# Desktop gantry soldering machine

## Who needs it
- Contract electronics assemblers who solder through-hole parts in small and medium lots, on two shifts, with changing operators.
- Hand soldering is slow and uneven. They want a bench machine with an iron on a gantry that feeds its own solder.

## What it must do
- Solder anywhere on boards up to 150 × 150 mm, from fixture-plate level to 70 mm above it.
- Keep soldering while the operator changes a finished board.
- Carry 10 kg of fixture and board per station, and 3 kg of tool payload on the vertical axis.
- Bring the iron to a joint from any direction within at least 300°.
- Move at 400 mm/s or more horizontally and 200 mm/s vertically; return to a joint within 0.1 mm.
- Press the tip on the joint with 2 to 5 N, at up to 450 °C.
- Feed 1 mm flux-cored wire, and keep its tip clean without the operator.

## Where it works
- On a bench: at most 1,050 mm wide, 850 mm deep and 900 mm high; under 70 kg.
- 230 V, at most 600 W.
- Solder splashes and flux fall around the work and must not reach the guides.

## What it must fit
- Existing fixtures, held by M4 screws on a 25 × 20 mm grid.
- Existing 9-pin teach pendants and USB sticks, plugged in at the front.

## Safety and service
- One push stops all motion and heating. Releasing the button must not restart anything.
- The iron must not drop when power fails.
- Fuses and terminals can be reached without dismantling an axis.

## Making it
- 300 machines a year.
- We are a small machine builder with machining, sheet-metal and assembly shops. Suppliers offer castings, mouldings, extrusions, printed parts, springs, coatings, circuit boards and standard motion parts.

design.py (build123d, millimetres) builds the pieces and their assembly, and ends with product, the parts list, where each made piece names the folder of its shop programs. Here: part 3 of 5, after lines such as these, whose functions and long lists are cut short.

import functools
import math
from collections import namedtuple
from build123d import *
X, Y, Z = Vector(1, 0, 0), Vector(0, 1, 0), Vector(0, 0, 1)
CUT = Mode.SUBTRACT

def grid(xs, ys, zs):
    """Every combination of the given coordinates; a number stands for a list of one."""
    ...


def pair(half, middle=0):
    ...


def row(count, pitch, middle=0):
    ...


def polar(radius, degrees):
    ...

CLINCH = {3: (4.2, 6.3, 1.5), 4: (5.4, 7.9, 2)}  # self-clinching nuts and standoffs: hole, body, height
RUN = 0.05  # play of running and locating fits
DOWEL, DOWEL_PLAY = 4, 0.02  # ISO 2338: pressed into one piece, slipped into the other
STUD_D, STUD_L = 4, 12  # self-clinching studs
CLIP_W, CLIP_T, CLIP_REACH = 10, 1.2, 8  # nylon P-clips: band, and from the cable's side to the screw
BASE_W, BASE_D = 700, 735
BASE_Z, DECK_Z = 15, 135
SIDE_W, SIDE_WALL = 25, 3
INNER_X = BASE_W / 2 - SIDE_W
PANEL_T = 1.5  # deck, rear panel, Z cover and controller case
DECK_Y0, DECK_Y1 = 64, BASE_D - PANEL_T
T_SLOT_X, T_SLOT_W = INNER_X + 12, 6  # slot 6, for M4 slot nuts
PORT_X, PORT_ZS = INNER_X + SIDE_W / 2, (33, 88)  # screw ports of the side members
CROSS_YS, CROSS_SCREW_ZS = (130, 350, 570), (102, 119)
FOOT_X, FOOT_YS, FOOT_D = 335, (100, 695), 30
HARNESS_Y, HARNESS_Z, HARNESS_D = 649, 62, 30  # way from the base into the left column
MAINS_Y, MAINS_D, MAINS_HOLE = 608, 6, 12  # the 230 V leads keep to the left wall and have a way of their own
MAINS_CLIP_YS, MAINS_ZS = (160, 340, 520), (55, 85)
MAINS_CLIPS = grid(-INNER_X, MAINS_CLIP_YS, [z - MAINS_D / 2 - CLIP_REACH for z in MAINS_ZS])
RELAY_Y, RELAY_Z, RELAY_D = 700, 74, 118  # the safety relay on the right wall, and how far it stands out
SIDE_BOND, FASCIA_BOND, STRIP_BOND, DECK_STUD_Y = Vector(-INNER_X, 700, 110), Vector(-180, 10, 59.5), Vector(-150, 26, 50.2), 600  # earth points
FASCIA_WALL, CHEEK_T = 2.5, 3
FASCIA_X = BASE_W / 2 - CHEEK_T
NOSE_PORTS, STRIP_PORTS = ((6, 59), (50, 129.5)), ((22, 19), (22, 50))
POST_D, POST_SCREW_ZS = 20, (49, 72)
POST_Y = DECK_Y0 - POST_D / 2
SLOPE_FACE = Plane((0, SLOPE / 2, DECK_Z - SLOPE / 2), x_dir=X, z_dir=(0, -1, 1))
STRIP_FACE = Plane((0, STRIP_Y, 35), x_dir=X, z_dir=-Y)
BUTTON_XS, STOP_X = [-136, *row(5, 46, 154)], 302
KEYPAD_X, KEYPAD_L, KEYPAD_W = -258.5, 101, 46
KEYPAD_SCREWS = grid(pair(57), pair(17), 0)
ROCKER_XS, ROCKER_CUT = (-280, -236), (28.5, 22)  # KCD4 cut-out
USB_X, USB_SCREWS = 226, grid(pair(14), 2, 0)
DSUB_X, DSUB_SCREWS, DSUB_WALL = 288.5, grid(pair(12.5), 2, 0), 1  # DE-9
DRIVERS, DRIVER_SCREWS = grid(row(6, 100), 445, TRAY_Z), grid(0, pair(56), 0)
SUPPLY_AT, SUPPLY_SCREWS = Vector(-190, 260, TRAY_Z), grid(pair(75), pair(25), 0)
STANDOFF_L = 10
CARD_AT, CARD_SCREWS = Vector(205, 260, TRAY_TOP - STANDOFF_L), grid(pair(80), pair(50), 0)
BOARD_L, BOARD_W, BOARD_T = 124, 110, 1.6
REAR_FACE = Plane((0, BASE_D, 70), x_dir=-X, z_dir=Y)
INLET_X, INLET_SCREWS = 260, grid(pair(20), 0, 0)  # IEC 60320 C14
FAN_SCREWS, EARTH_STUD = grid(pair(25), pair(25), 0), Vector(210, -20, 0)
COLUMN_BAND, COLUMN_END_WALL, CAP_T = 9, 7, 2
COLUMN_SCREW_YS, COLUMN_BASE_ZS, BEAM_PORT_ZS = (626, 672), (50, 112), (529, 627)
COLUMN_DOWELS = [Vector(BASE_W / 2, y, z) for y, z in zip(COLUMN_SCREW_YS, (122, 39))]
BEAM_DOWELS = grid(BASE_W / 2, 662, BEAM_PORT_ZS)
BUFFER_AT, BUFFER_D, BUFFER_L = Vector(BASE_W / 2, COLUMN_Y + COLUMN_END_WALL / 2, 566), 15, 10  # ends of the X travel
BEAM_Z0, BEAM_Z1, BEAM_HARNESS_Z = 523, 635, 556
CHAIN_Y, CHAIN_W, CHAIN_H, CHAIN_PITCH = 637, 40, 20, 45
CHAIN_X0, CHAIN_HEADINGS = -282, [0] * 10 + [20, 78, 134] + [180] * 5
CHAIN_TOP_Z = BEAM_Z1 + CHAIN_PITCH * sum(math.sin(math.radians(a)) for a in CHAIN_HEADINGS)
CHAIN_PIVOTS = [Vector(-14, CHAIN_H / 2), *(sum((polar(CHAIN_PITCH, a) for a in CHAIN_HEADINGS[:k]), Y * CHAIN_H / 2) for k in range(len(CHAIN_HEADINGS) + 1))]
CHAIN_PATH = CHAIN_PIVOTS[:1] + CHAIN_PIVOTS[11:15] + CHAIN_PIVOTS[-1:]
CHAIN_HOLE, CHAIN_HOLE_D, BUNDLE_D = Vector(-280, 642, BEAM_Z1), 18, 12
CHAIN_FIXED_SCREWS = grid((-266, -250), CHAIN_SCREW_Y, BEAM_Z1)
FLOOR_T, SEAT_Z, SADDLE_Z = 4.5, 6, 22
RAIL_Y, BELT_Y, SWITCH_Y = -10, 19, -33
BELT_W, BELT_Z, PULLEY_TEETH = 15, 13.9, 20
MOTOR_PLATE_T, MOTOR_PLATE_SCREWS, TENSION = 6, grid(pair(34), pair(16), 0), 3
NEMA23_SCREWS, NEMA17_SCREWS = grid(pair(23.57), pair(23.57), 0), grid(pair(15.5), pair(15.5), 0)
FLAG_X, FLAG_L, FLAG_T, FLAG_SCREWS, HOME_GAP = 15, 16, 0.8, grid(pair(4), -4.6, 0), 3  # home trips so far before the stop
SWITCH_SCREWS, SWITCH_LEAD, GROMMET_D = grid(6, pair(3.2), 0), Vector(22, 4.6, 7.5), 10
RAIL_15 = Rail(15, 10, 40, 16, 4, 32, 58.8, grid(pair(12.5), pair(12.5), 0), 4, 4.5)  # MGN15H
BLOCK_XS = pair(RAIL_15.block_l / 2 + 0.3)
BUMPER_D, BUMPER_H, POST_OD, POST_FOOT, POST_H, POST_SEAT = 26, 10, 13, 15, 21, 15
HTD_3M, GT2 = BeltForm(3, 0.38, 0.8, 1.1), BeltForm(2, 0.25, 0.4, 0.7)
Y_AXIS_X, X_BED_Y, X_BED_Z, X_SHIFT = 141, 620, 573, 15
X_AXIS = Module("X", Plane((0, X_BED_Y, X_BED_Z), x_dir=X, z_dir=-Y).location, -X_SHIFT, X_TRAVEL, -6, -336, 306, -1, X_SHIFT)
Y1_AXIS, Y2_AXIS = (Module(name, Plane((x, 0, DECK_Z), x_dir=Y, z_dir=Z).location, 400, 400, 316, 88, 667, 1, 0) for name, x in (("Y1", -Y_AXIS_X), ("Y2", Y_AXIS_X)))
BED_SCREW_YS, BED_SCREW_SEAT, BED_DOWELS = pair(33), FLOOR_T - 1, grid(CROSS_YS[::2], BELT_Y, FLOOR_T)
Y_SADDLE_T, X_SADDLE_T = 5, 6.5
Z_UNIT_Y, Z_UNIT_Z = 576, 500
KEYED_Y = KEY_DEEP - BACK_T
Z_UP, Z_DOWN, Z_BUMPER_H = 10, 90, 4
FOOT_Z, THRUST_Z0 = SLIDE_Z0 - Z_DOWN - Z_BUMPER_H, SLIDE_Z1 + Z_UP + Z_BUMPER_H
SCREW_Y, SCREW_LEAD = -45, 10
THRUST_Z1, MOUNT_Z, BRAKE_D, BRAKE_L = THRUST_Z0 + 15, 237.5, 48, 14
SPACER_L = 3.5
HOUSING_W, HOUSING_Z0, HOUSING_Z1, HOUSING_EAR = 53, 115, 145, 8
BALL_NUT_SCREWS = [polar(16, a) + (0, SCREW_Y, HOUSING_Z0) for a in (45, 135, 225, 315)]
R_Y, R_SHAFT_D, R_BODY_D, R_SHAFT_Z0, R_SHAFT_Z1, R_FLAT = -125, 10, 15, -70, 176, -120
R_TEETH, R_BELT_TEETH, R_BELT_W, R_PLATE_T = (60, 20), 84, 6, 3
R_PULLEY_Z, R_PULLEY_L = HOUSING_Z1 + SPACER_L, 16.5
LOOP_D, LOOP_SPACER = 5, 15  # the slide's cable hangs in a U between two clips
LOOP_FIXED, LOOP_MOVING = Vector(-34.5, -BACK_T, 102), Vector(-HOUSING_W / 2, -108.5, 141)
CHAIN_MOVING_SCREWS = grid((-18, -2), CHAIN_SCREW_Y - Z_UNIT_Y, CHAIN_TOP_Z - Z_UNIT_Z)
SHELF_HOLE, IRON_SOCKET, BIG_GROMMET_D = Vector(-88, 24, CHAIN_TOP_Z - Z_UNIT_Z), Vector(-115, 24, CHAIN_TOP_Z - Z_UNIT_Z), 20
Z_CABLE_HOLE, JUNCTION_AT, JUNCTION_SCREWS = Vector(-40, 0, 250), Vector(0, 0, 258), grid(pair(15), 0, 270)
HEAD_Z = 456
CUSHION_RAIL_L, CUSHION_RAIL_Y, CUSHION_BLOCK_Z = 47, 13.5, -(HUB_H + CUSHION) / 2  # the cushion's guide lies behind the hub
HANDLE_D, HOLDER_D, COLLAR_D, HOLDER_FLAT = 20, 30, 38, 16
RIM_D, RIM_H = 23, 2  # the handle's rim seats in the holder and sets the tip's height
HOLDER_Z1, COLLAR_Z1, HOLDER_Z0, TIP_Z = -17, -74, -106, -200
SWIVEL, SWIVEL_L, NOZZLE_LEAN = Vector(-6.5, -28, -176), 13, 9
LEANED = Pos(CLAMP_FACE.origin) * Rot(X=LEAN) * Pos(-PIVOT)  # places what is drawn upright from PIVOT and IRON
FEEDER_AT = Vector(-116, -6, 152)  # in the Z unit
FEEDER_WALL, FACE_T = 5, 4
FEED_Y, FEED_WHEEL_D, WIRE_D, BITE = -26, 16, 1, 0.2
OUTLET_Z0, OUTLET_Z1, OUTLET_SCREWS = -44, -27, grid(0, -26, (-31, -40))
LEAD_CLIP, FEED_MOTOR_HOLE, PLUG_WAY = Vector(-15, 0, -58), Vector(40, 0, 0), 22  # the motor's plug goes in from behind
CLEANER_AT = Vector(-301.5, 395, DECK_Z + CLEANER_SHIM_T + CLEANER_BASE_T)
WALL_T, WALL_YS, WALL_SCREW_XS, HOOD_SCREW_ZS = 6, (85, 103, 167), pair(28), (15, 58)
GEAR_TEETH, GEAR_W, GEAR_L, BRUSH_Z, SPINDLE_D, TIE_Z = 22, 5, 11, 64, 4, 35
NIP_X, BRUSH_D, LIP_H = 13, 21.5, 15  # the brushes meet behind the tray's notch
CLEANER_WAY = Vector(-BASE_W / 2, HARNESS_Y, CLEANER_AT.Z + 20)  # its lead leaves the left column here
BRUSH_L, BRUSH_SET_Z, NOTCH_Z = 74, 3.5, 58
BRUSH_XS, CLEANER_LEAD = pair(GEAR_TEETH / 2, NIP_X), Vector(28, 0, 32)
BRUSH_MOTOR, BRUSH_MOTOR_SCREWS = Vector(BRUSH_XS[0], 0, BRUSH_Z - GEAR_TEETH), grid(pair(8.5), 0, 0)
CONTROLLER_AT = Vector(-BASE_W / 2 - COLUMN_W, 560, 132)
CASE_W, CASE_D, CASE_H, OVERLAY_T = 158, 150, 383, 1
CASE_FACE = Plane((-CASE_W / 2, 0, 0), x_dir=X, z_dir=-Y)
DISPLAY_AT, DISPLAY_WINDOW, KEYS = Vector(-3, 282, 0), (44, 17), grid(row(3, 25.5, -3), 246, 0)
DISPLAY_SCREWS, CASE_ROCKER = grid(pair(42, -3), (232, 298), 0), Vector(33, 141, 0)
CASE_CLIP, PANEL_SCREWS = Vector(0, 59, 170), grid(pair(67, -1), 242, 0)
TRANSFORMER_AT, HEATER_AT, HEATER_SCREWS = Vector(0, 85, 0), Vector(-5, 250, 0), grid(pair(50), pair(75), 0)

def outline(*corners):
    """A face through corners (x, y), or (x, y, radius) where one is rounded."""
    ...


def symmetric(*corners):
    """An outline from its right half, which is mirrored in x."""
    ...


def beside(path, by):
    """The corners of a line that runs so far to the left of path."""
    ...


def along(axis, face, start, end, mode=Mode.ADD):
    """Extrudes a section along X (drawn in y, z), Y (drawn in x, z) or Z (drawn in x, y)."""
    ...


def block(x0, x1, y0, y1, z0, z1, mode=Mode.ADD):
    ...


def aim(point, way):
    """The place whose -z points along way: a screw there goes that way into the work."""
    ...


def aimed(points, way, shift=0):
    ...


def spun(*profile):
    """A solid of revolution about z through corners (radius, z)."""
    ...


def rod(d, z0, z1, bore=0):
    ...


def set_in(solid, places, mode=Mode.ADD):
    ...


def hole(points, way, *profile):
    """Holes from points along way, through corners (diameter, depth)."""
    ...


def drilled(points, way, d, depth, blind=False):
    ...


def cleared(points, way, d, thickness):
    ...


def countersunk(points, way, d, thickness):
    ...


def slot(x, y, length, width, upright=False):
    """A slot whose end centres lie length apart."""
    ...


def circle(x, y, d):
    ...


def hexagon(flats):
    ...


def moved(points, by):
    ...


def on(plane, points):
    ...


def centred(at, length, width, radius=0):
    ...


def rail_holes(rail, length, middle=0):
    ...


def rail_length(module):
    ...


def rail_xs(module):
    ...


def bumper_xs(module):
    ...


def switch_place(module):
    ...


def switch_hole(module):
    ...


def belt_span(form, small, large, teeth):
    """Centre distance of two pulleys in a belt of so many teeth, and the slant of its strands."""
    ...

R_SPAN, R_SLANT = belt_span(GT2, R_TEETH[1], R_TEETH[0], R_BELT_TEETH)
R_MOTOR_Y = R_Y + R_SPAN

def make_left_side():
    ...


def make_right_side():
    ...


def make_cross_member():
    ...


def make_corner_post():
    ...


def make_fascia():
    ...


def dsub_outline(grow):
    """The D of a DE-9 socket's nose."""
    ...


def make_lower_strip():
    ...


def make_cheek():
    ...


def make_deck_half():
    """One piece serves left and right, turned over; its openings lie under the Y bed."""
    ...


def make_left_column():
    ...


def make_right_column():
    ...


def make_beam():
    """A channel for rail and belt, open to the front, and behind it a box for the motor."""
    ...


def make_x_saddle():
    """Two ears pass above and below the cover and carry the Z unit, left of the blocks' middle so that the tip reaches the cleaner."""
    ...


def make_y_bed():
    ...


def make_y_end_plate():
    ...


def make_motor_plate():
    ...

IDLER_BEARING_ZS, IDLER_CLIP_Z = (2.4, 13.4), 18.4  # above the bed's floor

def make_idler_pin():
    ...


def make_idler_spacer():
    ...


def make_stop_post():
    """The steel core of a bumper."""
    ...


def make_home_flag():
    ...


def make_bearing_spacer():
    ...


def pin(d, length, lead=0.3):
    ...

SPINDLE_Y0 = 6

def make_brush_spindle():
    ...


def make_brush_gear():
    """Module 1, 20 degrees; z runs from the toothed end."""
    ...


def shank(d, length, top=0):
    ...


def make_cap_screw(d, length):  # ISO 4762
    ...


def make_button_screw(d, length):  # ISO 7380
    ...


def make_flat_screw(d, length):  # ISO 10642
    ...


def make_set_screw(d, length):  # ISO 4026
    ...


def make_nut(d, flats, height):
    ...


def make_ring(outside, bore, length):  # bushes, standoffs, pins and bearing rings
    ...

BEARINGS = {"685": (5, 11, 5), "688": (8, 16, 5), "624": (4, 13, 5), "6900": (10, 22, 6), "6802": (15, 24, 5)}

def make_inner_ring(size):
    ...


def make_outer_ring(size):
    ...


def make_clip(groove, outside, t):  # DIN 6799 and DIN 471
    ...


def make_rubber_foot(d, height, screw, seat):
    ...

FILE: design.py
@functools.cache
def make_grommet(hole_d, bore, flange, wall):
    """The wall reaches down from z = 0; the tapered lip is pushed through it."""
    r, rim = hole_d / 2, flange / 2
    with BuildPart() as grommet:
        add(spun((bore / 2, 2, 0.4), (rim, 2, 0.8), (rim, 0), (r, 0), (r, -wall), (r + 0.7, -wall), (r - 0.4, -wall - 2), (bore / 2, -wall - 2, 0.4)))
    return grommet.part


@functools.cache
def make_p_clip(d):
    """The screw goes down z; the cable runs along y, on the -x side."""
    reach, r = d / 2 + CLIP_REACH, d / 2 + CLIP_T
    with BuildPart() as clip:
        along(Y, circle(-reach, r, 2 * r), -CLIP_W / 2, CLIP_W / 2)
        block(-reach, CLIP_W / 2, -CLIP_W / 2, CLIP_W / 2, 0, 2 * CLIP_T)
        along(Y, circle(-reach, r, d), -CLIP_W / 2, CLIP_W / 2, CUT)
        drilled([Vector()], Z, 4.4, 2 * CLIP_T)
    return clip.part


def make_buffer():
    with BuildPart() as buffer:
        add(spun((0, BUFFER_L), (BUFFER_D / 2, BUFFER_L), (BUFFER_D / 2, 0), *shank(4, 6)))
    return buffer.part


def make_stick_on_bumper():
    with BuildPart() as bumper:
        add(spun((0, 0), (4, 0), (3.35, -Z_BUMPER_H), (0, -Z_BUMPER_H)))
    return bumper.part


def rail_section(rail, play):
    w, h = rail.width / 2 + play, rail.height
    return symmetric((w, 0), (w, 0.45 * h), (w - 1, 0.58 * h), (w - 1, 0.68 * h), (w, 0.8 * h), (w, h + play))


def make_rail(rail, length):
    with BuildPart() as bar:
        along(X, rail_section(rail, 0), -length / 2, length / 2)
        hole(grid(rail_holes(rail, length), 0, rail.height), -Z, (6, 0), (6, rail.sunk), (3.5, rail.sunk), (3.5, rail.height))
    return bar.part


def make_rail_block(rail):
    w, steel = rail.block_w / 2, rail.block_l / 2 - min(7, 0.56 * rail.width)
    with BuildPart() as carriage:
        block(-steel, steel, -w, w, rail.gap, rail.top)
        block(-rail.block_l / 2, rail.block_l / 2, 0.4 - w, w - 0.4, rail.gap, rail.top - 0.5)  # end caps and wipers
        along(X, rail_section(rail, 0.1), -rail.block_l, rail.block_l, CUT)
        drilled(moved(rail.holes, Z * rail.top), -Z, 3, rail.deep)
    return carriage.part


Motor = namedtuple("Motor", "side length pilot boss shaft reach")
NEMA23, NEMA17 = Motor(56.4, 56, 38.1, 1.6, 8, 21), Motor(42.3, 40, 22, 2, 5, 24)


def make_stepper(motor):
    """The flange lies on z = 0; the socket faces -y."""
    half, corner = motor.side / 2, 4.5
    with BuildPart() as body:
        along(Z, symmetric((half - corner, -half), (half, corner - half), (half, half - corner), (half - corner, half)), -motor.length, 0)
        add(rod(motor.pilot, 0, motor.boss))
        drilled([Z * motor.boss], -Z, motor.shaft + 0.1, motor.boss + 20)
        block(-8, 8, -half, 4 - half, 2 - motor.length, 8 - motor.length, CUT)
        if motor == NEMA17:
            drilled(NEMA17_SCREWS, -Z, 3, 4.5)
        else:
            drilled(NEMA23_SCREWS, -Z, 5.1, 5)
            for p in NEMA23_SCREWS:
                along(Z, centred(p * 1.22, 20, 20, 4.8), -motor.length, -5, CUT)
    return body.part


def make_brake_stepper():
    """A 57 mm stepper with a flat spring-applied brake on its rear end."""
    with BuildPart() as body:
        add(make_stepper(NEMA23))
        add(rod(BRAKE_D, -NEMA23.length - BRAKE_L, -NEMA23.length))
    return body.part


def make_d_shaft(d, reach, flat, inside=20):
    with BuildPart() as shaft:
        add(rod(d, -inside, reach))
        block(d / 2 - 0.5, d, -d, d, reach - flat, reach, CUT)
    return shaft.part


def pulley_teeth(form, teeth, width, z):
    """Flanges and grooves round a belt whose middle lies at z; a groove faces +y."""
    r, half = teeth * form.pitch / math.tau - form.land, width / 2 + 0.5
    with BuildSketch(mode=Mode.PRIVATE) as section:
        Circle(r)
        with PolarLocations(r - form.pitch / 10, teeth, 90):
            Circle(form.pitch / 3, mode=CUT)
    along(Z, section.face(), z - half, z + half)
    add([rod(2 * r + 4.5, z - half - 1, z - half), rod(2 * r + 4.5, z + half, z + half + 1)])


PULLEY_Z = BELT_Z + MOTOR_PLATE_T  # the belt's middle above the motor's flange
PULLEY_SET_Z, R_SET_Z, LONG_SHAFT = 8, 12.5, 28  # the belt motors' shafts reach through their pulleys


def make_drive_pulley():
    with BuildPart() as pulley:
        pulley_teeth(HTD_3M, PULLEY_TEETH, BELT_W, PULLEY_Z)
        add(rod(18, 3.5, PULLEY_Z - 9))
        drilled([Vector()], Z, 8.02, 40)
        for way in (X, Y):
            drilled([Z * PULLEY_SET_Z], way, 4, 9)
    return pulley.part


def make_idler_pulley():
    (low, high), seat = IDLER_BEARING_ZS, BEARINGS["685"][1] - 0.012
    with BuildPart() as pulley:
        pulley_teeth(HTD_3M, PULLEY_TEETH, BELT_W, BELT_Z - FLOOR_T)
        hole([Vector()], Z, (seat, 0), (seat, low + 5), (9, low + 5), (9, high), (seat, high), (seat, 20))
    return pulley.part


def make_r_pulley(teeth, bore, hub, turn):
    with BuildPart() as pulley:
        pulley_teeth(GT2, teeth, R_BELT_W, 4.5)
        add(rod(hub, 9, R_PULLEY_L))
        drilled([Vector()], Z, bore + 0.02, R_PULLEY_L)
        drilled([Z * R_SET_Z], polar(1, turn), 3, hub / 2)
    return pulley.part


def make_belt(form, width, large, small, teeth):
    """The large pulley turns about z, the small one lies along +x; a tooth stands where the upper strand leaves the large one."""
    span, slant = belt_span(form, small, large, teeth)
    r1, r2 = (n * form.pitch / math.tau for n in (large, small))
    top, straight = math.pi / 2 - slant, span * math.cos(slant)

    def point(s, out):
        for start, centre, r, wrap, other in ((top, Vector(), r1, math.pi + 2 * slant, r2), (-top, X * span, r2, math.pi - 2 * slant, r1)):
            angle = start + min(s / r, wrap)
            if s <= r * wrap + straight + 1e-9:
                return centre + polar(r + out, math.degrees(angle)) + polar(max(s - r * wrap, 0), math.degrees(angle) + 90)
            s -= r * wrap + straight

    shape = ((-0.28, 0), (-0.13, form.tooth), (0.13, form.tooth), (0.28, 0))
    inside = [point((k + s) % teeth * form.pitch, -form.land - deep) for k in range(teeth) for s, deep in shape]
    a, b = (polar(r + form.back, math.degrees(top)) + X * x for r, x in ((r1, 0), (r2, span)))
    c, d = Vector(b.X, -b.Y), Vector(a.X, -a.Y)
    back = Wire([Edge.make_line(a, b), Edge.make_three_point_arc(b, X * (span + r2 + form.back), c), Edge.make_line(c, d), Edge.make_three_point_arc(d, X * -(r1 + form.back), a)])
    with BuildPart() as belt:
        along(Z, Face(back, [Wire.make_polygon(inside)]), -width / 2, width / 2)
    return belt.part


def belt_teeth(module):
    return round(2 * (module.motor - module.idler) / HTD_3M.pitch) + PULLEY_TEETH


def make_axis_belt(module):
    return make_belt(HTD_3M, BELT_W, PULLEY_TEETH, PULLEY_TEETH, belt_teeth(module))


def make_home_switch():
    """Slotted optical switch; the flag passes along x."""
    with BuildPart() as switch:
        along(X, symmetric((6.2, 0), (6.2, 12), (3, 12), (3, 3)), -3, 2.8)
        block(2.8, 9, -6.2, 6.2, 0, 2)
        drilled(SWITCH_SCREWS, Z, 3.2, 2)
    return switch.part


JOURNAL_Z0, JOURNAL_Z1 = THRUST_Z1 - 12, THRUST_Z1 + SPACER_L + 8
COUPLING_Z, COUPLING_L, SCREW_TOP = JOURNAL_Z1 + 0.5, 25, MOUNT_Z - NEMA23.reach - 0.5


def make_ball_screw():
    """The lower journal is 8 k5, for the 688."""
    with BuildPart() as screw:
        add(spun((0, FOOT_Z - 6), (4.003, FOOT_Z - 6), (4.003, FOOT_Z - 0.5), (5.2, FOOT_Z - 0.5), (6, FOOT_Z + 0.3), (6, JOURNAL_Z0), (5, JOURNAL_Z0), (5, JOURNAL_Z1), (4, JOURNAL_Z1), (4, SCREW_TOP), (0, SCREW_TOP)))
    return screw.part


def make_ball_nut():
    with BuildPart() as nut:
        add(rod(40, -10, 0))
        block(-20, 20, -15, 15, -10, 0, Mode.INTERSECT)
        add(rod(24, 0, 30))
        drilled([Z * 30], -Z, 12.1, 40)
        drilled([Vector(p.X, p.Y - SCREW_Y) for p in BALL_NUT_SCREWS], -Z, 4.5, 10)
    return nut.part


def make_coupling():
    """Beam coupling with two clamp hubs."""
    with BuildPart() as coupling:
        add(spun((4, 0), (10, 0), (10, 8), (9.3, 8), (9.3, 17), (10, 17), (10, COUPLING_L), (4, COUPLING_L)))
        for z in (0, 18):
            block(3, 10, -0.4, 0.4, z, z + 7, CUT)
    return coupling.part


def make_drag_chain():
    """Eighteen links and a fixed end; x runs from the fixed end's pivot, z from the beam's top."""
    h, w = CHAIN_H / 2, CHAIN_W / 2

    def band(half):
        return outline(*((q.X, q.Y) for q in beside(CHAIN_PATH, -half) + beside(CHAIN_PATH, half)[::-1]))

    with BuildPart() as chain:
        along(Y, band(h), -w, w)
        along(Y, band(h - 3), 4 - w, w - 4, CUT)
        along(Y, outline((-15, 8), (0, CHAIN_H + 1), (-15, CHAIN_H + 1)), -w, w, CUT)
        links = [Plane(((a + b).X / 2, 0, (a + b).Y / 2), x_dir=((b - a).X, 0, (b - a).Y), z_dir=(-(b - a).Y, 0, (b - a).X)).location for a, b in zip(CHAIN_PIVOTS[1:], CHAIN_PIVOTS[2:])]
        gaps = [link * Pos(-7, 4 - w, h - 4) for link in links] + [link * Pos(-7, 4 - w, -h - 1) for link in links[1:-1]]
        set_in(Solid.make_box(14, CHAIN_W - 8, 5), gaps, CUT)  # between the crossbars
        set_in(Solid.make_box(5, CHAIN_W, 3), [link * Pos(13, -w, h - 3) for link in links], CUT)  # where the side plates close up in a bend
        for y, way in ((-w, Y), (w, -Y)):
            drilled([Vector(p.X, y, p.Y) for p in CHAIN_PIVOTS[1:-1]], way, 7, 1)
        fixed = [Vector(p.X - CHAIN_X0, p.Y - CHAIN_Y, 0) for p in CHAIN_FIXED_SCREWS]
        moving = [Vector(p.X + X_AXIS.pose - CHAIN_X0, p.Y + Z_UNIT_Y - CHAIN_Y, CHAIN_TOP_Z - BEAM_Z1) for p in CHAIN_MOVING_SCREWS]
        block(moving[0].X - 10, moving[1].X + 10, 4 - w, w - 4, moving[0].Z, moving[0].Z + 3)  # floor of the moving end
        for first, last in (fixed, moving):  # the end brackets are open on top
            block(first.X - 7, last.X + 7, 4 - w, w - 4, first.Z + 3, first.Z + CHAIN_H + 1, CUT)
        cleared(fixed + moving, Z, 4, 3)
        drilled([Vector(CHAIN_HOLE.X - CHAIN_X0, CHAIN_HOLE.Y - CHAIN_Y, 0)], Z, CHAIN_HOLE_D + 4, 3)
    return chain.part


def make_iron():
    """Eddy-current iron: plug, handle with its rim, barrel and sleeve nut; it pulls out upward, in front of the Z cover."""
    with BuildPart() as iron:
        add(spun((0, 12), (5.5, 12), (7, 10), (7, -6), (6, -6), (6, -11), (7.5, -11), (7.5, HOLDER_Z1), (RIM_D / 2, HOLDER_Z1), (RIM_D / 2, HOLDER_Z1 - RIM_H), (HANDLE_D / 2, HOLDER_Z1 - RIM_H), (HANDLE_D / 2, HOLDER_Z0), (7, HOLDER_Z0), (7, -157), (7.5, -157), (7.5, -174), (5, -179), (2.5, -179), (2.5, -160), (0, -160)))
        set_in(rod(9, 0, 9.5), [aim(Z * 1.5, X)])
    return iron.part


def make_iron_tip():
    with BuildPart() as tip:
        add(spun((0, -160), (2.5, -160), (2.5, -186), (1.7, -190), (1.2, TIP_Z), (0, TIP_Z)))
    return tip.part


def make_wing_screw():  # DIN 316, M4 x 12
    with BuildPart() as screw:
        add(spun((0, 4.5), (3, 4.5), (4, 0), *shank(4, 12)))
        along(Y, symmetric((2.5, 0.5), (10.5, 5, 2), (9, 12, 2.5), (2, 3.8)), -1, 1)
    return screw.part


def make_thumb_screw():  # DIN 653, M3 x 6
    with BuildPart() as screw:
        add(spun((0, 2.5), (4, 2.5), (4, 0), *shank(3, 6)))
    return screw.part


def make_nozzle():
    with BuildPart() as nozzle:
        add(spun((1.5, 17), (3, 17), (3, 8), (2, 8), (2, -18), (0.9, -20), (0.9, -26), (0.65, -26), (0.65, 10), (1.5, 10)))
    return nozzle.part


def make_tube_ferrule():
    with BuildPart() as ferrule:
        add(spun((0.8, -10), (1.2, -10), (2, -14), (2, OUTLET_Z0), (4, OUTLET_Z0), (4, -70), (2.6, -72), (2.6, -82), (1.5, -82), (1.5, -70), (0.8, -70)))
    return ferrule.part


def make_brush():
    with BuildPart() as brush:
        add(spun((0, 0), (6, 0), (6, 7), (BRUSH_D / 2, 7), (BRUSH_D / 2, BRUSH_L - 3), (5, BRUSH_L - 3), (5, BRUSH_L), (0, BRUSH_L)))
        drilled([Vector()], Z, SPINDLE_D + RUN, BRUSH_L)
        drilled([Z * BRUSH_SET_Z], X, 3, 6)
    return brush.part


def make_gear_motor():
    with BuildPart() as motor:
        add(spun((2.05, 2.5), (3.5, 2.5), (3.5, 0), (12.5, 0), (12.5, -21), (12.2, -21), (12.2, -52), (0, -52), (0, -10), (2.05, -10)))
        drilled(BRUSH_MOTOR_SCREWS, -Z, 3, 5)
    return motor.part


def make_slot_strip(end):
    """Closes a T-slot flush with the deck; its barbs catch under the lips."""
    neck, lip = T_SLOT_W / 2, DECK_Z - 2
    with BuildPart() as strip:
        along(Y, symmetric((neck, DECK_Z), (neck, lip), (neck + 0.4, lip), (neck - 0.4, lip - 1.5), (neck - 1, lip - 1.5), (neck - 1, DECK_Z - 1)), DECK_Y0, end)
    return strip.part


def make_slot_nut():
    with BuildPart() as nut:
        block(-5, 5, -6, 6, -3.5, 0)
        drilled([Vector()], -Z, 4, 3.5)
    return nut.part


def make_push_button():
    with BuildPart() as button:
        add(spun((0, 2.3), (7.25, 2.3), (7.25, 1), (7.6, 1), (7.6, 2), (9.5, 2), (11, 0.6), (11, 0), (9.5, 0), (9.5, -16), (8.8, -16), (8.8, -30), (0, -30)))
        for x in pair(4.75):
            block(x - 0.25, x + 0.25, -1.4, 1.4, -37, -30)
    return button.part


def make_stop_button():
    with BuildPart() as button:
        add(spun((0, 27), (9, 27, 8), (15, 22, 3), (15, 16), (9, 13), (7, 13), (7, 5), (10, 5), (10, 0), (8, 0), (8, -12), (7.7, -12), (7.7, -28), (0, -28)))
        for p in grid(pair(4), pair(4), 0):
            block(p.X - 0.25, p.X + 0.25, p.Y - 1.4, p.Y + 1.4, -34, -28)
    return button.part


def make_rocker_case():
    a, b = ROCKER_CUT[0] / 2 - 0.1, ROCKER_CUT[1] / 2 - 0.1
    with BuildPart() as case:
        along(Z, centred(Vector(), 31, 25, 1), 0, 2.2)
        along(Z, centred(Vector(), 2 * a, 2 * b, 1.6), -17, 0)
        along(Y, symmetric((a - 1, -12), (a + 0.7, -2.55)), -4, 4)  # the two snap wings
        block(-11.6, 11.6, -9.1, 9.1, 0.5, 2.2, CUT)
        for p in grid((0, 10), pair(5.5), 0):
            block(p.X - 0.4, p.X + 0.4, p.Y - 3.15, p.Y + 3.15, -26, -17)
    return case.part


def make_rocker():
    with BuildPart() as rocker:
        along(Y, outline((-11.5, 0.5), (11.5, 0.5), (11.5, 2.8), (0, 3.4), (-11, 6)), -9, 9)
    return rocker.part


KEYPAD_FRONT = 0.3
BLUE_KEYS = [Vector(x, y) for x, y in ((3, 11), (26, 11), (14.5, 3), (3, -3), (26, -3), (14.5, -11))]
ORANGE_KEYS = grid((-41, -30, -19), -11, 0) + grid(40, (6, -10), 0)
KEYPAD_DISPLAY = centred(Vector(-30, 8), 30, 16)


def make_keypad():
    with BuildPart() as keypad:
        along(Z, centred(Vector(), 123, 44), -FASCIA_WALL - 10, -FASCIA_WALL)
        along(Z, centred(Vector(), KEYPAD_L, KEYPAD_W, 3.5), -FASCIA_WALL, KEYPAD_FRONT)
        along(Z, KEYPAD_DISPLAY, -1, KEYPAD_FRONT, CUT)
        drilled(moved(KEYPAD_SCREWS, Z * -FASCIA_WALL), -Z, 3, 7)
    return keypad.part


def make_keypad_display():
    with BuildPart() as display:
        along(Z, KEYPAD_DISPLAY, -1, 0)
    return display.part

def make_keys(places):
    with BuildPart() as keys:
        for p in places:
            along(Z, centred(p, 9, 9, 2), KEYPAD_FRONT, KEYPAD_FRONT + 0.8)
    return keys.part


def make_usb_socket():
    """Two USB-A sockets behind a flange."""
    with BuildPart() as socket:
        along(Z, slot(0, 2, 28, 9), -FASCIA_WALL - 7, -FASCIA_WALL)
        along(Z, centred(Y * 2, 15.5, 15.5, 2), -28, 0.3)
        for y in pair(4, 2):
            block(-6.25, 6.25, y - 2.55, y + 2.55, -9, 1, CUT)
            block(-5.5, 5.5, y + 0.3, y + 2.1, -9, 0)
        drilled(moved(USB_SCREWS, Z * -FASCIA_WALL), -Z, 3, 7)
    return socket.part


def make_dsub_socket():
    with BuildPart() as socket:
        nose = 6 - DSUB_WALL
        along(Z, centred(Y * 2, 31, 12.5, 1), -DSUB_WALL - 6, -DSUB_WALL)
        along(Z, dsub_outline(0), -16, nose)
        drilled(grid(row(5, 2.77), 3.4, nose) + grid(row(4, 2.77), 0.6, nose), -Z, 1.1, 5)
        drilled(moved(DSUB_SCREWS, Z * -DSUB_WALL), -Z, 3, 6)
    return socket.part


def make_jack_screw():
    with BuildPart() as screw:
        add(spun((0, 0), *shank(3, 6.5)))
        along(Z, hexagon(4.75), 0, 4.8)
        drilled([Z * 4.8], -Z, 2.3, 4)
    return screw.part


def make_iron_socket():
    """GX12; z = 0 is the panel's back."""
    with BuildPart() as socket:
        add(spun((0, -6.5), (6, -6.5), (6, -2), (7.5, -2), (7.5, 0), (6, 0), (6, 9.5), (4.8, 9.5), (4.8, 1), (0, 1)))
    return socket.part


def make_iron_plug():
    """GX12, as it sits in its socket."""
    with BuildPart() as plug:
        add(spun((0, 1.2), (4.65, 1.2), (4.65, 9.5), (6, 9.5), (6, 5), (7.5, 5), (7.5, 13), (6.5, 13), (6.5, 24), (4.5, 27), (4.5, 35), (0, 35)))
    return plug.part


def make_fuse_holder():
    with BuildPart() as holder:
        add(spun((0, 10), (6, 10), (6, 2), (7.25, 2), (7.25, 0), (6, 0), (6, -9), (5.2, -9), (5.2, -24), (0, -24)))
        for x in pair(3):
            block(x - 0.25, x + 0.25, -1.4, 1.4, -30, -24)
    return holder.part


def make_mains_inlet():
    with BuildPart() as inlet:
        along(Z, symmetric((15.5, -18, 2), (25, -4, 3), (25, 4, 3), (15.5, 18, 2)), 0, 3)
        along(Z, centred(Vector(), 27.2, 31.7, 2), -24, 0)
        along(Z, symmetric((12, -3), (12, 8), (7, 13)), -13, 3, CUT)
        block(-10, 10, -14.5, -6, 2.5, 3, CUT)  # fuse drawer
        for x, y in ((-7, 3), (7, 3), (0, 7)):
            block(x - 1, x + 1, y - 2, y + 2, -32, 0)
        countersunk(moved(INLET_SCREWS, Z * 3), -Z, 3, 3)
    return inlet.part


def make_fan():
    with BuildPart() as fan:
        along(Z, centred(Vector(), 60, 60, 4), 0, 25)
        add(rod(57, 0, 25, 29), mode=CUT)
        set_in(Solid.make_box(16, 1.2, 18, Plane((13.5, 0, 0))), [Rot(Z=k * 360 / 7) * Pos(0, 0, 4) * Rot(X=35) for k in range(7)])
        drilled(FAN_SCREWS, Z, 3.5, 25)
    return fan.part


def make_power_supply():
    with BuildPart() as supply:
        block(-107.5, 90.5, -57.5, 57.5, 0, 30)
        block(90.5, 107.5, -57.5, 57.5, 0, 8)
        block(92, 106, -43, 43, 8, 22)  # nine screw terminals
        drilled(grid(99, row(9, 9.5), 22), -Z, 7, 3)
        drilled([Vector(-45, 0, 30)], -Z, 58, 2)
        drilled(SUPPLY_SCREWS, Z, 4, 4.5)
    return supply.part


def make_stepper_driver():
    with BuildPart() as driver:
        block(-37.5, 37.5, -59, 59, 0, 3)
        block(-37.5, 26, -51, 51, 3, 34)
        for y0, y1 in ((-45, -14), (10, 42)):  # plug-in terminals: signals; supply and motor
            block(26, 37, y0, y1, 12, 27)
        drilled(DRIVER_SCREWS, Z, 3.5, 3)
    return driver.part


def make_motion_card():
    with BuildPart() as card:
        block(-85, 85, -55, 55, 0, BOARD_T)
        block(-12, 12, -12, 12, BOARD_T, 3.2)
        for y0, y1 in ((-54, -45), (45, 54)):
            block(-70, 70, y0, y1, BOARD_T, 14)
        block(-84, -75, -35, 35, BOARD_T, 14)
        drilled(CARD_SCREWS, Z, 3.2, BOARD_T)
    return card.part


def make_relay_rail():
    """Top-hat rail 35 x 7.5; z = 0 lies on the wall."""
    with BuildPart() as rail:
        along(X, symmetric((13.5, 0), (13.5, 6.5), (17.5, 6.5), (17.5, 7.5), (12.5, 7.5), (12.5, 1)), -20, 20)
        cleared(grid(pair(14), 0, 1), -Z, 4, 1)
    return rail.part


def make_safety_relay():
    """Pressed on toward the wall, its two beads snap behind the rail's flanges; its terminals face away from the wall."""
    with BuildPart() as relay:
        along(X, symmetric((17.6, 7.5), (17.6, 6.5), (16.9, 6.5), (16.9, 5.5), (17.8, 3.5), (22, 3.5), (22, 7.5), (49.5, 7.5), (49.5, RELAY_D)), -11.25, 11.25)
    return relay.part


def make_junction():
    """Plug block where the harness meets the carriage's leads."""
    with BuildPart() as junction:
        block(-25, 25, 0, 18, -18, 6)
        block(-25, 25, 0, 3, 6, 17)
        drilled(moved(JUNCTION_SCREWS, -JUNCTION_AT), Y, 3.4, 3)
    return junction.part


def make_transformer():
    with BuildPart() as transformer:
        add(spun((3.3, 0), (48, 0, 8), (48, 44, 8), (3.3, 44)))
    return transformer.part


def make_heater_board():
    with BuildPart() as board:
        block(-55, 55, -80, 80, 0, BOARD_T)
        block(-40, 10, -20, 60, BOARD_T, 6)  # heat sink
        for x in row(6, 9.6, -15):
            block(x - 1, x + 1, -20, 60, 6, 28)
        set_in(rod(18, BOARD_T, 28), [Pos(30, y) for y in (-30, -8, 45)])
        block(-40, 40, -72, -62, BOARD_T, 14)
        drilled(HEATER_SCREWS, Z, 3.2, BOARD_T)
    return board.part


def make_display_board():
    """z = 0 is the case's front."""
    with BuildPart() as board:
        along(Z, centred(Vector(DISPLAY_AT.X, 265), 94, 76), -STANDOFF_L - BOARD_T, -STANDOFF_L)
        drilled(moved(DISPLAY_SCREWS, Z * -STANDOFF_L), -Z, 3.2, BOARD_T)
    return board.part


def make_display():
    with BuildPart() as display:
        along(Z, centred(DISPLAY_AT, DISPLAY_WINDOW[0] - 0.6, DISPLAY_WINDOW[1] - 0.6, 1), -STANDOFF_L, OVERLAY_T)
    return display.part


def make_key_caps():
    with BuildPart() as caps:
        set_in(spun((0, -STANDOFF_L), (6.2, -STANDOFF_L), (6.2, 4, 2), (0, 4)), [Pos(p) for p in KEYS])
    return caps.part


# ======================================================================== assembly
Unit = namedtuple("Unit", "name at")
Copy = namedtuple("Copy", "name piece unit body")
HERE = Location()
Z_AT = Pos(X_AXIS.pose, Z_UNIT_Y, Z_UNIT_Z)
BASE, Z_UNIT, FEEDER = [Unit("base", HERE)], [Unit("Z", Z_AT)], [Unit("feeder", Z_AT * Pos(FEEDER_AT))]
HEAD = [Unit("head", Pos(X_AXIS.pose, Z_UNIT_Y + R_Y, HEAD_Z))]
ARM = [Unit("arm", HEAD[0].at * LEANED)]
CLEANER, CONTROLLER = [Unit("cleaner", Pos(CLEANER_AT))], [Unit("controller", Pos(CONTROLLER_AT))]
X_MODULE, Y_MODULES, MODULES = [X_AXIS], [Y1_AXIS, Y2_AXIS], [X_AXIS, Y1_AXIS, Y2_AXIS]

# Sub-assemblies that are built aside: what each goes into, from where (in its unit), and from how far.
GROUPS = {
    "tray": ("", -Z, 110), "fascia": ("", -Y, 120), "rear panel": ("", Y, 80), "left column": ("", -X, 40), "right column": ("", X, 40), "{} deck": ("", Z, 40),
    "{} motor": ("{} bed", -Z, 110), "{} idler": ("{} bed", Z, 50), "X bed": ("", X, 40), "{} bed": ("", Z, 120), "{} saddle": ("", Z, 70),
    "bulkhead": ("cleaner", Z, 100), "motor wall": ("cleaner", Z, 100), "cleaner": ("", Z, 120),
    "controller back": ("controller", Y, 180), "controller": ("", -X, 60),
    "Z slide": ("Z unit", -Y, 50), "Z drive": ("Z unit", -Y, 60), "ball screw": ("Z drive", -Z, 160), "Z bearing": ("Z drive", Z, 70), "Z foot": ("Z drive", -Z, 110),
    "R shaft": ("Z drive", -Z, 200), "R motor": ("Z drive", Z, 90), "R switch": ("Z drive", X, 40),
    "bracket": ("Z unit", Y, 40), "pinch arm": ("feeder", -X, 80), "feeder": ("Z unit", -Y, 60), "Z unit": ("", -Y, 140),
    "Z cover": ("", -Y, 170), "hub": ("head", Z, 60), "head": ("", -Z, 60), "iron": ("", -Y, 50),
}
copies, steps = [], []


def fit(piece, shape, units, places=(HERE,), body="frame", group="", way=None, travel=40, how=None):
    """Copies of a piece in each unit, noted in their order of assembly. They come from way, or else along their own z;
    how is "with" for what arrives with the piece before, or the words of a step that has no straight way in."""
    placed = []
    for unit in units:
        for place in places(unit) if callable(places) else places:
            name = f"{piece}-{sum(c.piece == piece for c in copies) + 1}"
            copies.append(Copy(name, piece, unit.name, body.format(unit.name)))
            placed.append(unit.at * place * shape)
            coming = turned(unit.at, way) if way is not None else turned(unit.at * place, Z)
            mine = [s for s in steps if s["unit"] == unit and s["group"] == group]
            if how == "with" or mine and mine[-1]["call"] is placed and mine[-1]["step"].get("from") == coming:
                mine[-1]["step"]["put"].append(name)
            else:
                steps.append({"unit": unit, "group": group, "call": placed, "step": {"put": [name], **(how or {"from": coming, "travel": travel})}})
    return placed


def turned(place, way):
    return [round(v, 5) + 0.0 for v in (place * Pos(way)).position - place.position]


def order_of_assembly():
    """Each group goes into its parent when its own last piece is in."""
    def chain(entry):
        unit, group, links = entry["unit"], entry["group"], []
        while group:
            name = group.format(unit.name)
            parent, way, travel = GROUPS.get(name) or GROUPS[group]
            links.append((name, turned(unit.at, way), travel))
            group = parent
        return links

    lists, last = {"": []}, {name: k for k, entry in enumerate(steps) for name, _, _ in chain(entry)}
    for k, entry in enumerate(steps):
        links = chain(entry)
        names = [name for name, _, _ in links] + [""]
        lists.setdefault(names[0], []).append(entry["step"])
        for (name, way, travel), parent in zip(links, names[1:]):
            if last[name] == k:
                lists.setdefault(parent, []).extend([{"group": name, "steps": lists[name]}, {"put": ["@" + name], "from": way, "travel": travel}])
    return lists[""]


def named(piece, unit=None):
    return [c.name for c in copies if c.piece == piece and unit in (None, c.unit)]


def left(points):
    return [Vector(-p.X, p.Y, p.Z) for p in points]


def both_sides(points, shift=0):
    """Screws that go in toward the middle from points on the right and from their mirror images."""
    return aimed(points, -X, shift) + aimed(left(points), X, shift)


def on_stud(point, inward, height):
    """On a stud that stands in from a sheet's outer face."""
    return [aim(point + inward * height, -inward)]


def facing(plane, points, shift=0):
    return [plane.location * Pos(p + Z * shift) for p in points]


def at(points):
    return [Pos(p) for p in points]


def motor_place(module):
    return Pos(module.motor, BELT_Y, -MOTOR_PLATE_T)


def idler_place(module):
    return Pos(module.idler, BELT_Y, FLOOR_T)


def in_each(origin, places):
    return lambda module: [origin(module) * place for place in places]


def saddle_place(module):
    return Pos(X * module.pose)


def saddle_top(points):
    return lambda m: aimed(moved(points, Vector(m.pose, 0, SADDLE_Z + (X_SADDLE_T if m == X_AXIS else Y_SADDLE_T))), -Z)


def flag_place(module):
    return Pos(module.pose + module.home * FLAG_X, SWITCH_Y, SADDLE_Z)


def deck_place(module):
    return [module.at.inverse() * Pos(Z * (DECK_Z - PANEL_T / 2)) * Rot(Y=180 * (module == Y1_AXIS))]


WOUND = {"in_place": "wound"}
FLIP, HUNG = Rot(X=180), Rot(Y=180)
TOOTHED_T, NUT_H, CLIP_H = {3: 0.4, 4: 0.5}, 3.2, 2 * CLIP_T
NUT_HS = [PANEL_T + TOOTHED_T[4] + k * NUT_H for k in (0, 1)]  # of an earth stud's two nuts
DECK_STUD, REAR_STUD = X * DECK_STUD_Y, REAR_FACE.from_local_coords(EARTH_STUD)
MAINS_CLIP_ATS = [Plane(p, x_dir=-Z, z_dir=X).location for p in MAINS_CLIPS]
LOOP_FIXED_AT, LOOP_MOVING_AT = Plane(LOOP_FIXED, x_dir=X, z_dir=-Y).location, Plane(LOOP_MOVING - X * LOOP_SPACER, x_dir=-Y, z_dir=-X).location
LEAD_CLIP_AT = Plane(LEAD_CLIP - Y * LOOP_SPACER, x_dir=-X, z_dir=-Y).location  # on a spacer, so that the iron's lead passes in front of the controller
CASE_CLIP_AT = Plane(CASE_CLIP - X * PANEL_T, x_dir=-Y, z_dir=-X).location
CHAIN_FIXED_CLIP, CHAIN_MOVING_CLIP = (Pos(screws[1] + Z * 3) * Rot(Z=-90) for screws in (CHAIN_FIXED_SCREWS, CHAIN_MOVING_SCREWS))
CUSHION_AT, SOCKET_AT = Plane(Y * CUSHION_RAIL_Y, x_dir=Z, z_dir=Y).location, Pos(IRON_SOCKET) * FLIP
Z_RAIL_AT = Plane((0, KEYED_Y, 0), x_dir=Z, z_dir=-Y).location
SCREW_AT, R_AT = Pos(0, SCREW_Y), Pos(0, R_Y)
Z_MOTOR_AT = Pos(0, SCREW_Y, MOUNT_Z) * Rot(Z=90) * FLIP
R_MOTOR_AT = Pos(0, R_MOTOR_Y, HOUSING_Z1) * Rot(Z=-90)
R_BELT_TURN = 90 - math.degrees(R_SLANT)  # a groove of the large pulley meets the belt's first tooth
R_SMALL_TURN = 90 + math.degrees(math.pi + R_SLANT - (R_TEETH[0] * GT2.pitch * (0.5 + R_SLANT / math.pi) + R_SPAN * math.cos(R_SLANT)) * math.tau / (R_TEETH[1] * GT2.pitch))
FEED_MOTOR_AT = Plane((FEEDER_WALL, FEED_Y, 0), x_dir=Z, z_dir=-X).location * Rot(Z=180)
FEED_WHEEL_AT = Plane((-1, FEED_Y, 0), x_dir=-Z, z_dir=-X).location
NOZZLE_AT = Pos(SWIVEL) * Rot(Y=NOZZLE_LEAN)
GEAR_Y = WALL_YS[0] + WALL_T + 0.5
GEAR_ATS = [Plane((x, GEAR_Y, z), x_dir=X, z_dir=Y).location * Rot(Z=a) for x, z, a in ((BRUSH_MOTOR.X, BRUSH_MOTOR.Z, 180 + 180 / GEAR_TEETH), (BRUSH_XS[0], BRUSH_Z, 180), (BRUSH_XS[1], BRUSH_Z, 180 / GEAR_TEETH))]
BRUSH_MOTOR_AT = Plane(BRUSH_MOTOR + Y * (WALL_YS[1] + WALL_T), x_dir=X, z_dir=-Y).location
CASE_ROCKER_AT = CASE_FACE.location * Pos(CASE_ROCKER + Z * OVERLAY_T) * Rot(Z=-90)
BRUSH_ATS = [Plane((x, SPINDLE_Y0 + 1, BRUSH_Z), x_dir=Z, z_dir=Y).location for x in BRUSH_XS]


def radial(place, radius, z, angle=0):
    """A set screw whose top lies at that radius."""
    return place * aim(polar(radius, angle) + Z * z, -polar(1, angle))


if __name__ == "__main__":
    cap, button, flat, grub = make_cap_screw, make_button_screw, make_flat_screw, make_set_screw
    cross, post, cheek, deck, switch, flag = make_cross_member(), make_corner_post(), make_cheek(), make_deck_half(), make_home_switch(), make_home_flag()
    motor23, motor17, shaft23, shaft17 = make_stepper(NEMA23), make_stepper(NEMA17), make_d_shaft(8, LONG_SHAFT, 24), make_d_shaft(5, 24, 20)
    case, rocker, standoff, block15, spacer = make_rocker_case(), make_rocker(), make_ring(CLINCH[3][0], 3, STANDOFF_L), make_rail_block(RAIL_15), make_bearing_spacer()
    clip_spacer = make_ring(8, 4.3, LOOP_SPACER)
    gear, spindle, brush, bush4, pad, end_plate = make_brush_gear(), make_brush_spindle(), make_brush(), make_ring(7.02, SPINDLE_D + 0.04, WALL_T), make_stick_on_bumper(), make_y_end_plate()
    inner, outer, bumper, dowel2 = make_inner_ring, make_outer_ring, make_ring(BUMPER_D, POST_OD - 0.3, BUMPER_H), make_ring(2, 0, 10)
    dowel, stud, nut4, nut12, buffer, slot_nut = functools.partial(pin, DOWEL, lead=0.4), make_ring(STUD_D, 0, STUD_L), make_nut(4, 7, NUT_H), make_nut(12, 14, 2.5), make_buffer(), make_slot_nut()
    toothed3, toothed4, fuse = make_ring(6, 3.2, TOOTHED_T[3]), make_ring(8, 4.3, TOOTHED_T[4]), make_fuse_holder()
    assembly = Compound(children=[
        *fit("Left side", make_left_side(), BASE),  # Left side
        *fit("Cable clip 6", make_p_clip(MAINS_D), BASE, MAINS_CLIP_ATS),  # Cable clip 6
        *fit("Button screw M4x6", button(4, 6), BASE, aimed(MAINS_CLIPS, -X, -CLIP_H)),  # Button screw M4x6
        *fit("Toothed washer M4", toothed4, BASE, aimed([SIDE_BOND], -X)),  # Toothed washer M4
        *fit("Button screw M4x6", button(4, 6), BASE, aimed([SIDE_BOND], -X, -TOOTHED_T[4])),  # Button screw M4x6
        *fit("Cross member", cross, BASE, at(grid(0, CROSS_YS, 0)), way=X),  # Cross member
        *fit("Dowel 4x16", dowel(16), Y_MODULES, at(moved(BED_DOWELS, Z * -16))),  # Dowel 4x16
        *fit("Right side", make_right_side(), BASE, way=X),  # Right side
        *fit("Screw M6x16", cap(6, 16), BASE, both_sides(grid(INNER_X + SIDE_WALL, CROSS_YS, CROSS_SCREW_ZS)), travel=50),  # Screw M6x16
        *fit("Corner post", post, BASE, [HERE, Pos(Z * sum(PORT_ZS)) * Rot(Y=180)], way=-Y),  # Corner post
        *fit("Screw M6x25", cap(6, 25), BASE, aimed(grid(pair(PORT_X), DECK_Y0 - POST_D + 6.5, PORT_ZS), Y)),  # Screw M6x25
        *fit("Foot", make_rubber_foot(FOOT_D, BASE_Z, 5, 4.2), BASE, aimed(grid(pair(FOOT_X), FOOT_YS, BASE_Z), Z)),  # Foot
        *fit("Screw M5x10", cap(5, 10), BASE, aimed(grid(pair(FOOT_X), FOOT_YS, BASE_Z - 4.2), Z)),  # Screw M5x10
        *fit("Left column", make_left_column(), BASE, group="left column"),  # Left column
        *fit("Dowel 4x10", dowel(10), BASE, aimed(left(COLUMN_DOWELS), -X, 7), group="left column"),  # Dowel 4x10
        *fit("Buffer", buffer, BASE, aimed(left([BUFFER_AT]), -X), group="left column"),  # Buffer
        *fit("Beam grommet", make_grommet(HARNESS_D, 26, 36, 3), BASE, [aim((-BASE_W / 2, HARNESS_Y, BEAM_HARNESS_Z), -X)], group="left column"),  # Beam grommet
        *fit("Column grommet", make_grommet(GROMMET_D, 7, 14, 3), BASE, aimed([CLEANER_WAY], -X), group="left column"),  # Column grommet
        *fit("Screw M6x12", cap(6, 12), BASE, aimed(grid(SIDE_WALL - BASE_W / 2, COLUMN_SCREW_YS, COLUMN_BASE_ZS), -X), travel=50),  # Screw M6x12
        *fit("Harness sleeve", make_grommet(HARNESS_D, 26, 36, SIDE_W + 3), BASE, [aim((-INNER_X, HARNESS_Y, HARNESS_Z), -X)]),  # Harness sleeve
        *fit("Mains sleeve", make_grommet(MAINS_HOLE, 8, 16, SIDE_W + 3), BASE, [aim((-INNER_X, MAINS_Y, MAINS_ZS[0]), -X)]),  # Mains sleeve

        *fit("Fascia", make_fascia(), BASE, group="fascia"),  # Fascia
        *fit("Toothed washer M3", toothed3, BASE, aimed([FASCIA_BOND], -Y), group="fascia"),  # Toothed washer M3
        *fit("Button screw M3x6", button(3, 6), BASE, aimed([FASCIA_BOND], -Y, -TOOTHED_T[3]), group="fascia", travel=70),  # Button screw M3x6
        *fit("Push button", make_push_button(), BASE, facing(SLOPE_FACE, grid(BUTTON_XS, 0, 0)), group="fascia", travel=50),  # Push button
        *fit("Button nut", make_nut(19, 22, 3), BASE, aimed(on(SLOPE_FACE, grid(BUTTON_XS, 0, -FASCIA_WALL)), SLOPE_FACE.z_dir), group="fascia", travel=50),  # Button nut
        *fit("Stop button", make_stop_button(), BASE, facing(SLOPE_FACE, [X * STOP_X]), group="fascia", travel=50),  # Stop button
        *fit("Stop nut", make_nut(16, 19, 4), BASE, aimed(on(SLOPE_FACE, grid(STOP_X, 0, -FASCIA_WALL)), SLOPE_FACE.z_dir), group="fascia", travel=50),  # Stop nut
        *fit("Keypad", make_keypad(), BASE, facing(SLOPE_FACE, [X * KEYPAD_X]), group="fascia", way=-SLOPE_FACE.z_dir, travel=70),  # Keypad
        *fit("Keypad display", make_keypad_display(), BASE, facing(SLOPE_FACE, [X * KEYPAD_X]), group="fascia", how="with"),  # Keypad display
        *fit("Jog keys", make_keys(BLUE_KEYS), BASE, facing(SLOPE_FACE, [X * KEYPAD_X]), group="fascia", how="with"),  # Jog keys
        *fit("Program keys", make_keys(ORANGE_KEYS), BASE, facing(SLOPE_FACE, [X * KEYPAD_X]), group="fascia", how="with"),  # Program keys
        *fit("Button screw M3x6", button(3, 6), BASE, facing(SLOPE_FACE, moved(KEYPAD_SCREWS, X * KEYPAD_X)), group="fascia"),  # Button screw M3x6
        *fit("Lower strip", make_lower_strip(), BASE, group="fascia", way=-Z),  # Lower strip
        *fit("Toothed washer M3", toothed3, BASE, aimed([STRIP_BOND], -Y), group="fascia"),  # Toothed washer M3
        *fit("Button screw M3x6", button(3, 6), BASE, aimed([STRIP_BOND], -Y, -TOOTHED_T[3]), group="fascia", travel=70),  # Button screw M3x6
        *fit("Cheek", cheek, BASE, [Pos(X * FASCIA_X)], group="fascia", way=X),  # Cheek
        *fit("Cheek", cheek, BASE, [Pos(X * -BASE_W / 2)], group="fascia", way=-X),  # Cheek
        *fit("Button screw M4x10", button(4, 10), BASE, both_sides([Vector(BASE_W / 2, y, z) for y, z in NOSE_PORTS]), group="fascia"),  # Button screw M4x10
        *fit("Button screw M3x10", button(3, 10), BASE, both_sides([Vector(BASE_W / 2, y, z) for y, z in STRIP_PORTS]), group="fascia"),  # Button screw M3x10
        *fit("Red switch", case, BASE, facing(STRIP_FACE, [X * ROCKER_XS[0]]), group="fascia", travel=50),  # Red switch
        *fit("Red rocker", rocker, BASE, facing(STRIP_FACE, [X * ROCKER_XS[0]]), group="fascia", how="with"),  # Red rocker
        *fit("Green switch", case, BASE, facing(STRIP_FACE, [X * ROCKER_XS[1]]), group="fascia", travel=50),  # Green switch
        *fit("Green rocker", rocker, BASE, facing(STRIP_FACE, [X * ROCKER_XS[1]]), group="fascia", how="with"),  # Green rocker
        *fit("USB socket", make_usb_socket(), BASE, facing(STRIP_FACE, [X * USB_X]), group="fascia", way=Y, travel=60),  # USB socket
        *fit("Button screw M3x6", button(3, 6), BASE, facing(STRIP_FACE, moved(USB_SCREWS, X * USB_X)), group="fascia"),  # Button screw M3x6
        *fit("Pendant socket", make_dsub_socket(), BASE, facing(STRIP_FACE, [X * DSUB_X]), group="fascia", way=Y, travel=60),  # Pendant socket
        *fit("Jack screw", make_jack_screw(), BASE, facing(STRIP_FACE, moved(DSUB_SCREWS, X * DSUB_X)), group="fascia"),  # Jack screw
        *fit("Button screw M4x10", button(4, 10), BASE, both_sides(grid(BASE_W / 2, POST_Y, POST_SCREW_ZS))),  # Button screw M4x10
        *fit("Deck half", deck, Y_MODULES, deck_place, group="{} deck"),  # Deck half
        *fit("Stud", stud, Y_MODULES, on_stud(DECK_STUD, -Z, 0), group="{} deck", way=Z),  # Stud
        *fit("Toothed washer M4", toothed4, Y_MODULES, on_stud(DECK_STUD, -Z, PANEL_T), group="{} deck"),  # Toothed washer M4
        *fit("Earth nut", nut4, Y_MODULES, on_stud(DECK_STUD, -Z, NUT_HS[0]), group="{} deck"),  # Earth nut
        *fit("Earth nut", nut4, Y_MODULES, on_stud(DECK_STUD, -Z, NUT_HS[1]), group="{} deck"),  # Earth nut

        *fit("Beam", make_beam(), X_MODULE, group="{} bed"),  # Beam
        *fit("Dowel 4x10", dowel(10), X_MODULE, [X_AXIS.at.inverse() * p for p in both_sides(BEAM_DOWELS, 7)], group="{} bed"),  # Dowel 4x10
        *fit("Chain grommet", make_grommet(CHAIN_HOLE_D, 15, 22, 3), X_MODULE, [X_AXIS.at.inverse() * Pos(CHAIN_HOLE)], group="{} bed"),  # Chain grommet
        *fit("Y bed", make_y_bed(), Y_MODULES, group="{} bed"),  # Y bed
        *fit("X rail", make_rail(RAIL_15, rail_length(X_AXIS)), X_MODULE, [Pos(X_AXIS.middle + X_SHIFT, RAIL_Y, SEAT_Z)], group="{} bed"),  # X rail
        *fit("Y rail", make_rail(RAIL_15, rail_length(Y1_AXIS)), Y_MODULES, [Pos(Y1_AXIS.middle, RAIL_Y, SEAT_Z)], group="{} bed"),  # Y rail
        *fit("Screw M3x10", cap(3, 10), MODULES, lambda m: at(grid(rail_xs(m), RAIL_Y, SEAT_Z + RAIL_15.height - RAIL_15.sunk)), group="{} bed"),  # Screw M3x10
        *fit("Block 15", block15, MODULES, lambda m: at(moved(grid(BLOCK_XS, RAIL_Y, SEAT_Z), X * (m.pose + m.shift))), "{} saddle", "{} bed", -X, 450),  # Block 15
        *fit("Stop post", make_stop_post(), Y_MODULES, at(grid(bumper_xs(Y1_AXIS), RAIL_Y, SEAT_Z)), group="{} bed"),  # Stop post
        *fit("Screw M5x20", cap(5, 20), Y_MODULES, at(grid(bumper_xs(Y1_AXIS), RAIL_Y, SEAT_Z + POST_SEAT)), group="{} bed"),  # Screw M5x20
        *fit("Bumper", bumper, Y_MODULES, at(grid(bumper_xs(Y1_AXIS), RAIL_Y, SEAT_Z + POST_H - BUMPER_H)), group="{} bed"),  # Bumper
        *fit("Home switch", switch, MODULES, in_each(switch_place, [HERE]), group="{} bed"),  # Home switch
        *fit("Screw M3x6", cap(3, 6), MODULES, in_each(switch_place, at(moved(SWITCH_SCREWS, Z * 2))), group="{} bed"),  # Screw M3x6
        *fit("Bed grommet", make_grommet(GROMMET_D, 7, 14, FLOOR_T), MODULES, lambda m: at(switch_hole(m)), group="{} bed"),  # Bed grommet
        *fit("Motor plate", make_motor_plate(), MODULES, in_each(motor_place, [HERE]), group="{} motor"),  # Motor plate
        *fit("Stepper 57", motor23, MODULES, in_each(motor_place, [Rot(Z=-90)]), group="{} motor", way=-Z),  # Stepper 57
        *fit("Stepper 57 shaft", shaft23, MODULES, in_each(motor_place, [HERE]), "{} motor", "{} motor", how="with"),  # Stepper 57 shaft
        *fit("Screw M4x10", cap(4, 10), MODULES, in_each(motor_place, aimed(NEMA23_SCREWS, Z, -5)), group="{} motor", travel=70),  # Screw M4x10
        *fit("Drive pulley", make_drive_pulley(), MODULES, in_each(motor_place, [HERE]), "{} motor", "{} motor"),  # Drive pulley
        *fit("Set screw M4x5", grub(4, 5), MODULES, in_each(motor_place, [radial(HERE, 8.5, PULLEY_SET_Z), radial(HERE, 9, PULLEY_SET_Z, 90)]), "{} motor", "{} motor", travel=50),  # Set screw M4x5
        *fit("Button screw M4x10", button(4, 10), MODULES, in_each(motor_place, at(moved(MOTOR_PLATE_SCREWS, Z * (MOTOR_PLATE_T + FLOOR_T)))), group="{} bed"),  # Button screw M4x10
        *fit("Idler pulley", make_idler_pulley(), MODULES, in_each(idler_place, [HERE]), "{} idler", "{} idler"),  # Idler pulley
        *fit("Bearing 685 outer", outer("685"), MODULES, in_each(idler_place, [Pos(Z * IDLER_BEARING_ZS[0])]), "{} idler", "{} idler", -Z),  # Bearing 685 outer
        *fit("Bearing 685 inner", inner("685"), MODULES, in_each(idler_place, [Pos(Z * IDLER_BEARING_ZS[0])]), group="{} idler", how="with"),  # Bearing 685 inner
        *fit("Idler spacer", make_idler_spacer(), MODULES, in_each(idler_place, [HERE]), group="{} idler"),  # Idler spacer
        *fit("Bearing 685 outer", outer("685"), MODULES, in_each(idler_place, [Pos(Z * IDLER_BEARING_ZS[1])]), "{} idler", "{} idler"),  # Bearing 685 outer
        *fit("Bearing 685 inner", inner("685"), MODULES, in_each(idler_place, [Pos(Z * IDLER_BEARING_ZS[1])]), group="{} idler", how="with"),  # Bearing 685 inner
        *fit("Idler pin", make_idler_pin(), MODULES, in_each(idler_place, [HERE]), group="{} idler", way=-Z),  # Idler pin
        *fit("E-clip", make_clip(3.2, 7, 0.6), MODULES, in_each(idler_place, [Pos(Z * IDLER_CLIP_Z)]), group="{} idler", way=X),  # E-clip
        *fit("Nut M6", make_nut(6, 10, 5.2), MODULES, in_each(idler_place, [aim(Z * -FLOOR_T, Z)]), group="{} bed", travel=20),  # Nut M6
        *fit("Screw M6x20", cap(6, 20), BASE, aimed(grid(-BASE_W / 2 - COLUMN_BAND, COLUMN_SCREW_YS, BEAM_PORT_ZS), X), travel=50),  # Screw M6x20
        *fit("Right column", make_right_column(), BASE, group="right column"),  # Right column
        *fit("Dowel 4x10", dowel(10), BASE, aimed(COLUMN_DOWELS, X, 7), group="right column"),  # Dowel 4x10
        *fit("Buffer", buffer, BASE, aimed([BUFFER_AT], X), group="right column"),  # Buffer
        *fit("Screw M6x12", cap(6, 12), BASE, aimed(grid(BASE_W / 2 - SIDE_WALL, COLUMN_SCREW_YS, COLUMN_BASE_ZS), X), travel=50),  # Screw M6x12
        *fit("Screw M6x20", cap(6, 20), BASE, aimed(grid(BASE_W / 2 + COLUMN_BAND, COLUMN_SCREW_YS, BEAM_PORT_ZS), -X), travel=50),  # Screw M6x20
        *fit("Button screw M5x16", button(5, 16), Y_MODULES, at(grid(CROSS_YS, BED_SCREW_YS, BED_SCREW_SEAT))),  # Button screw M5x16
        *fit("X belt", make_axis_belt(X_AXIS), X_MODULE, [Pos(X_AXIS.idler, BELT_Y, BELT_Z)], how=WOUND),  # X belt
        *fit("Y belt", make_axis_belt(Y1_AXIS), Y_MODULES, [Pos(Y1_AXIS.idler, BELT_Y, BELT_Z)], how=WOUND),  # Y belt
        *fit("X saddle", make_x_saddle(), X_MODULE, in_each(saddle_place, [HERE]), "{} saddle", "{} saddle"),  # X saddle
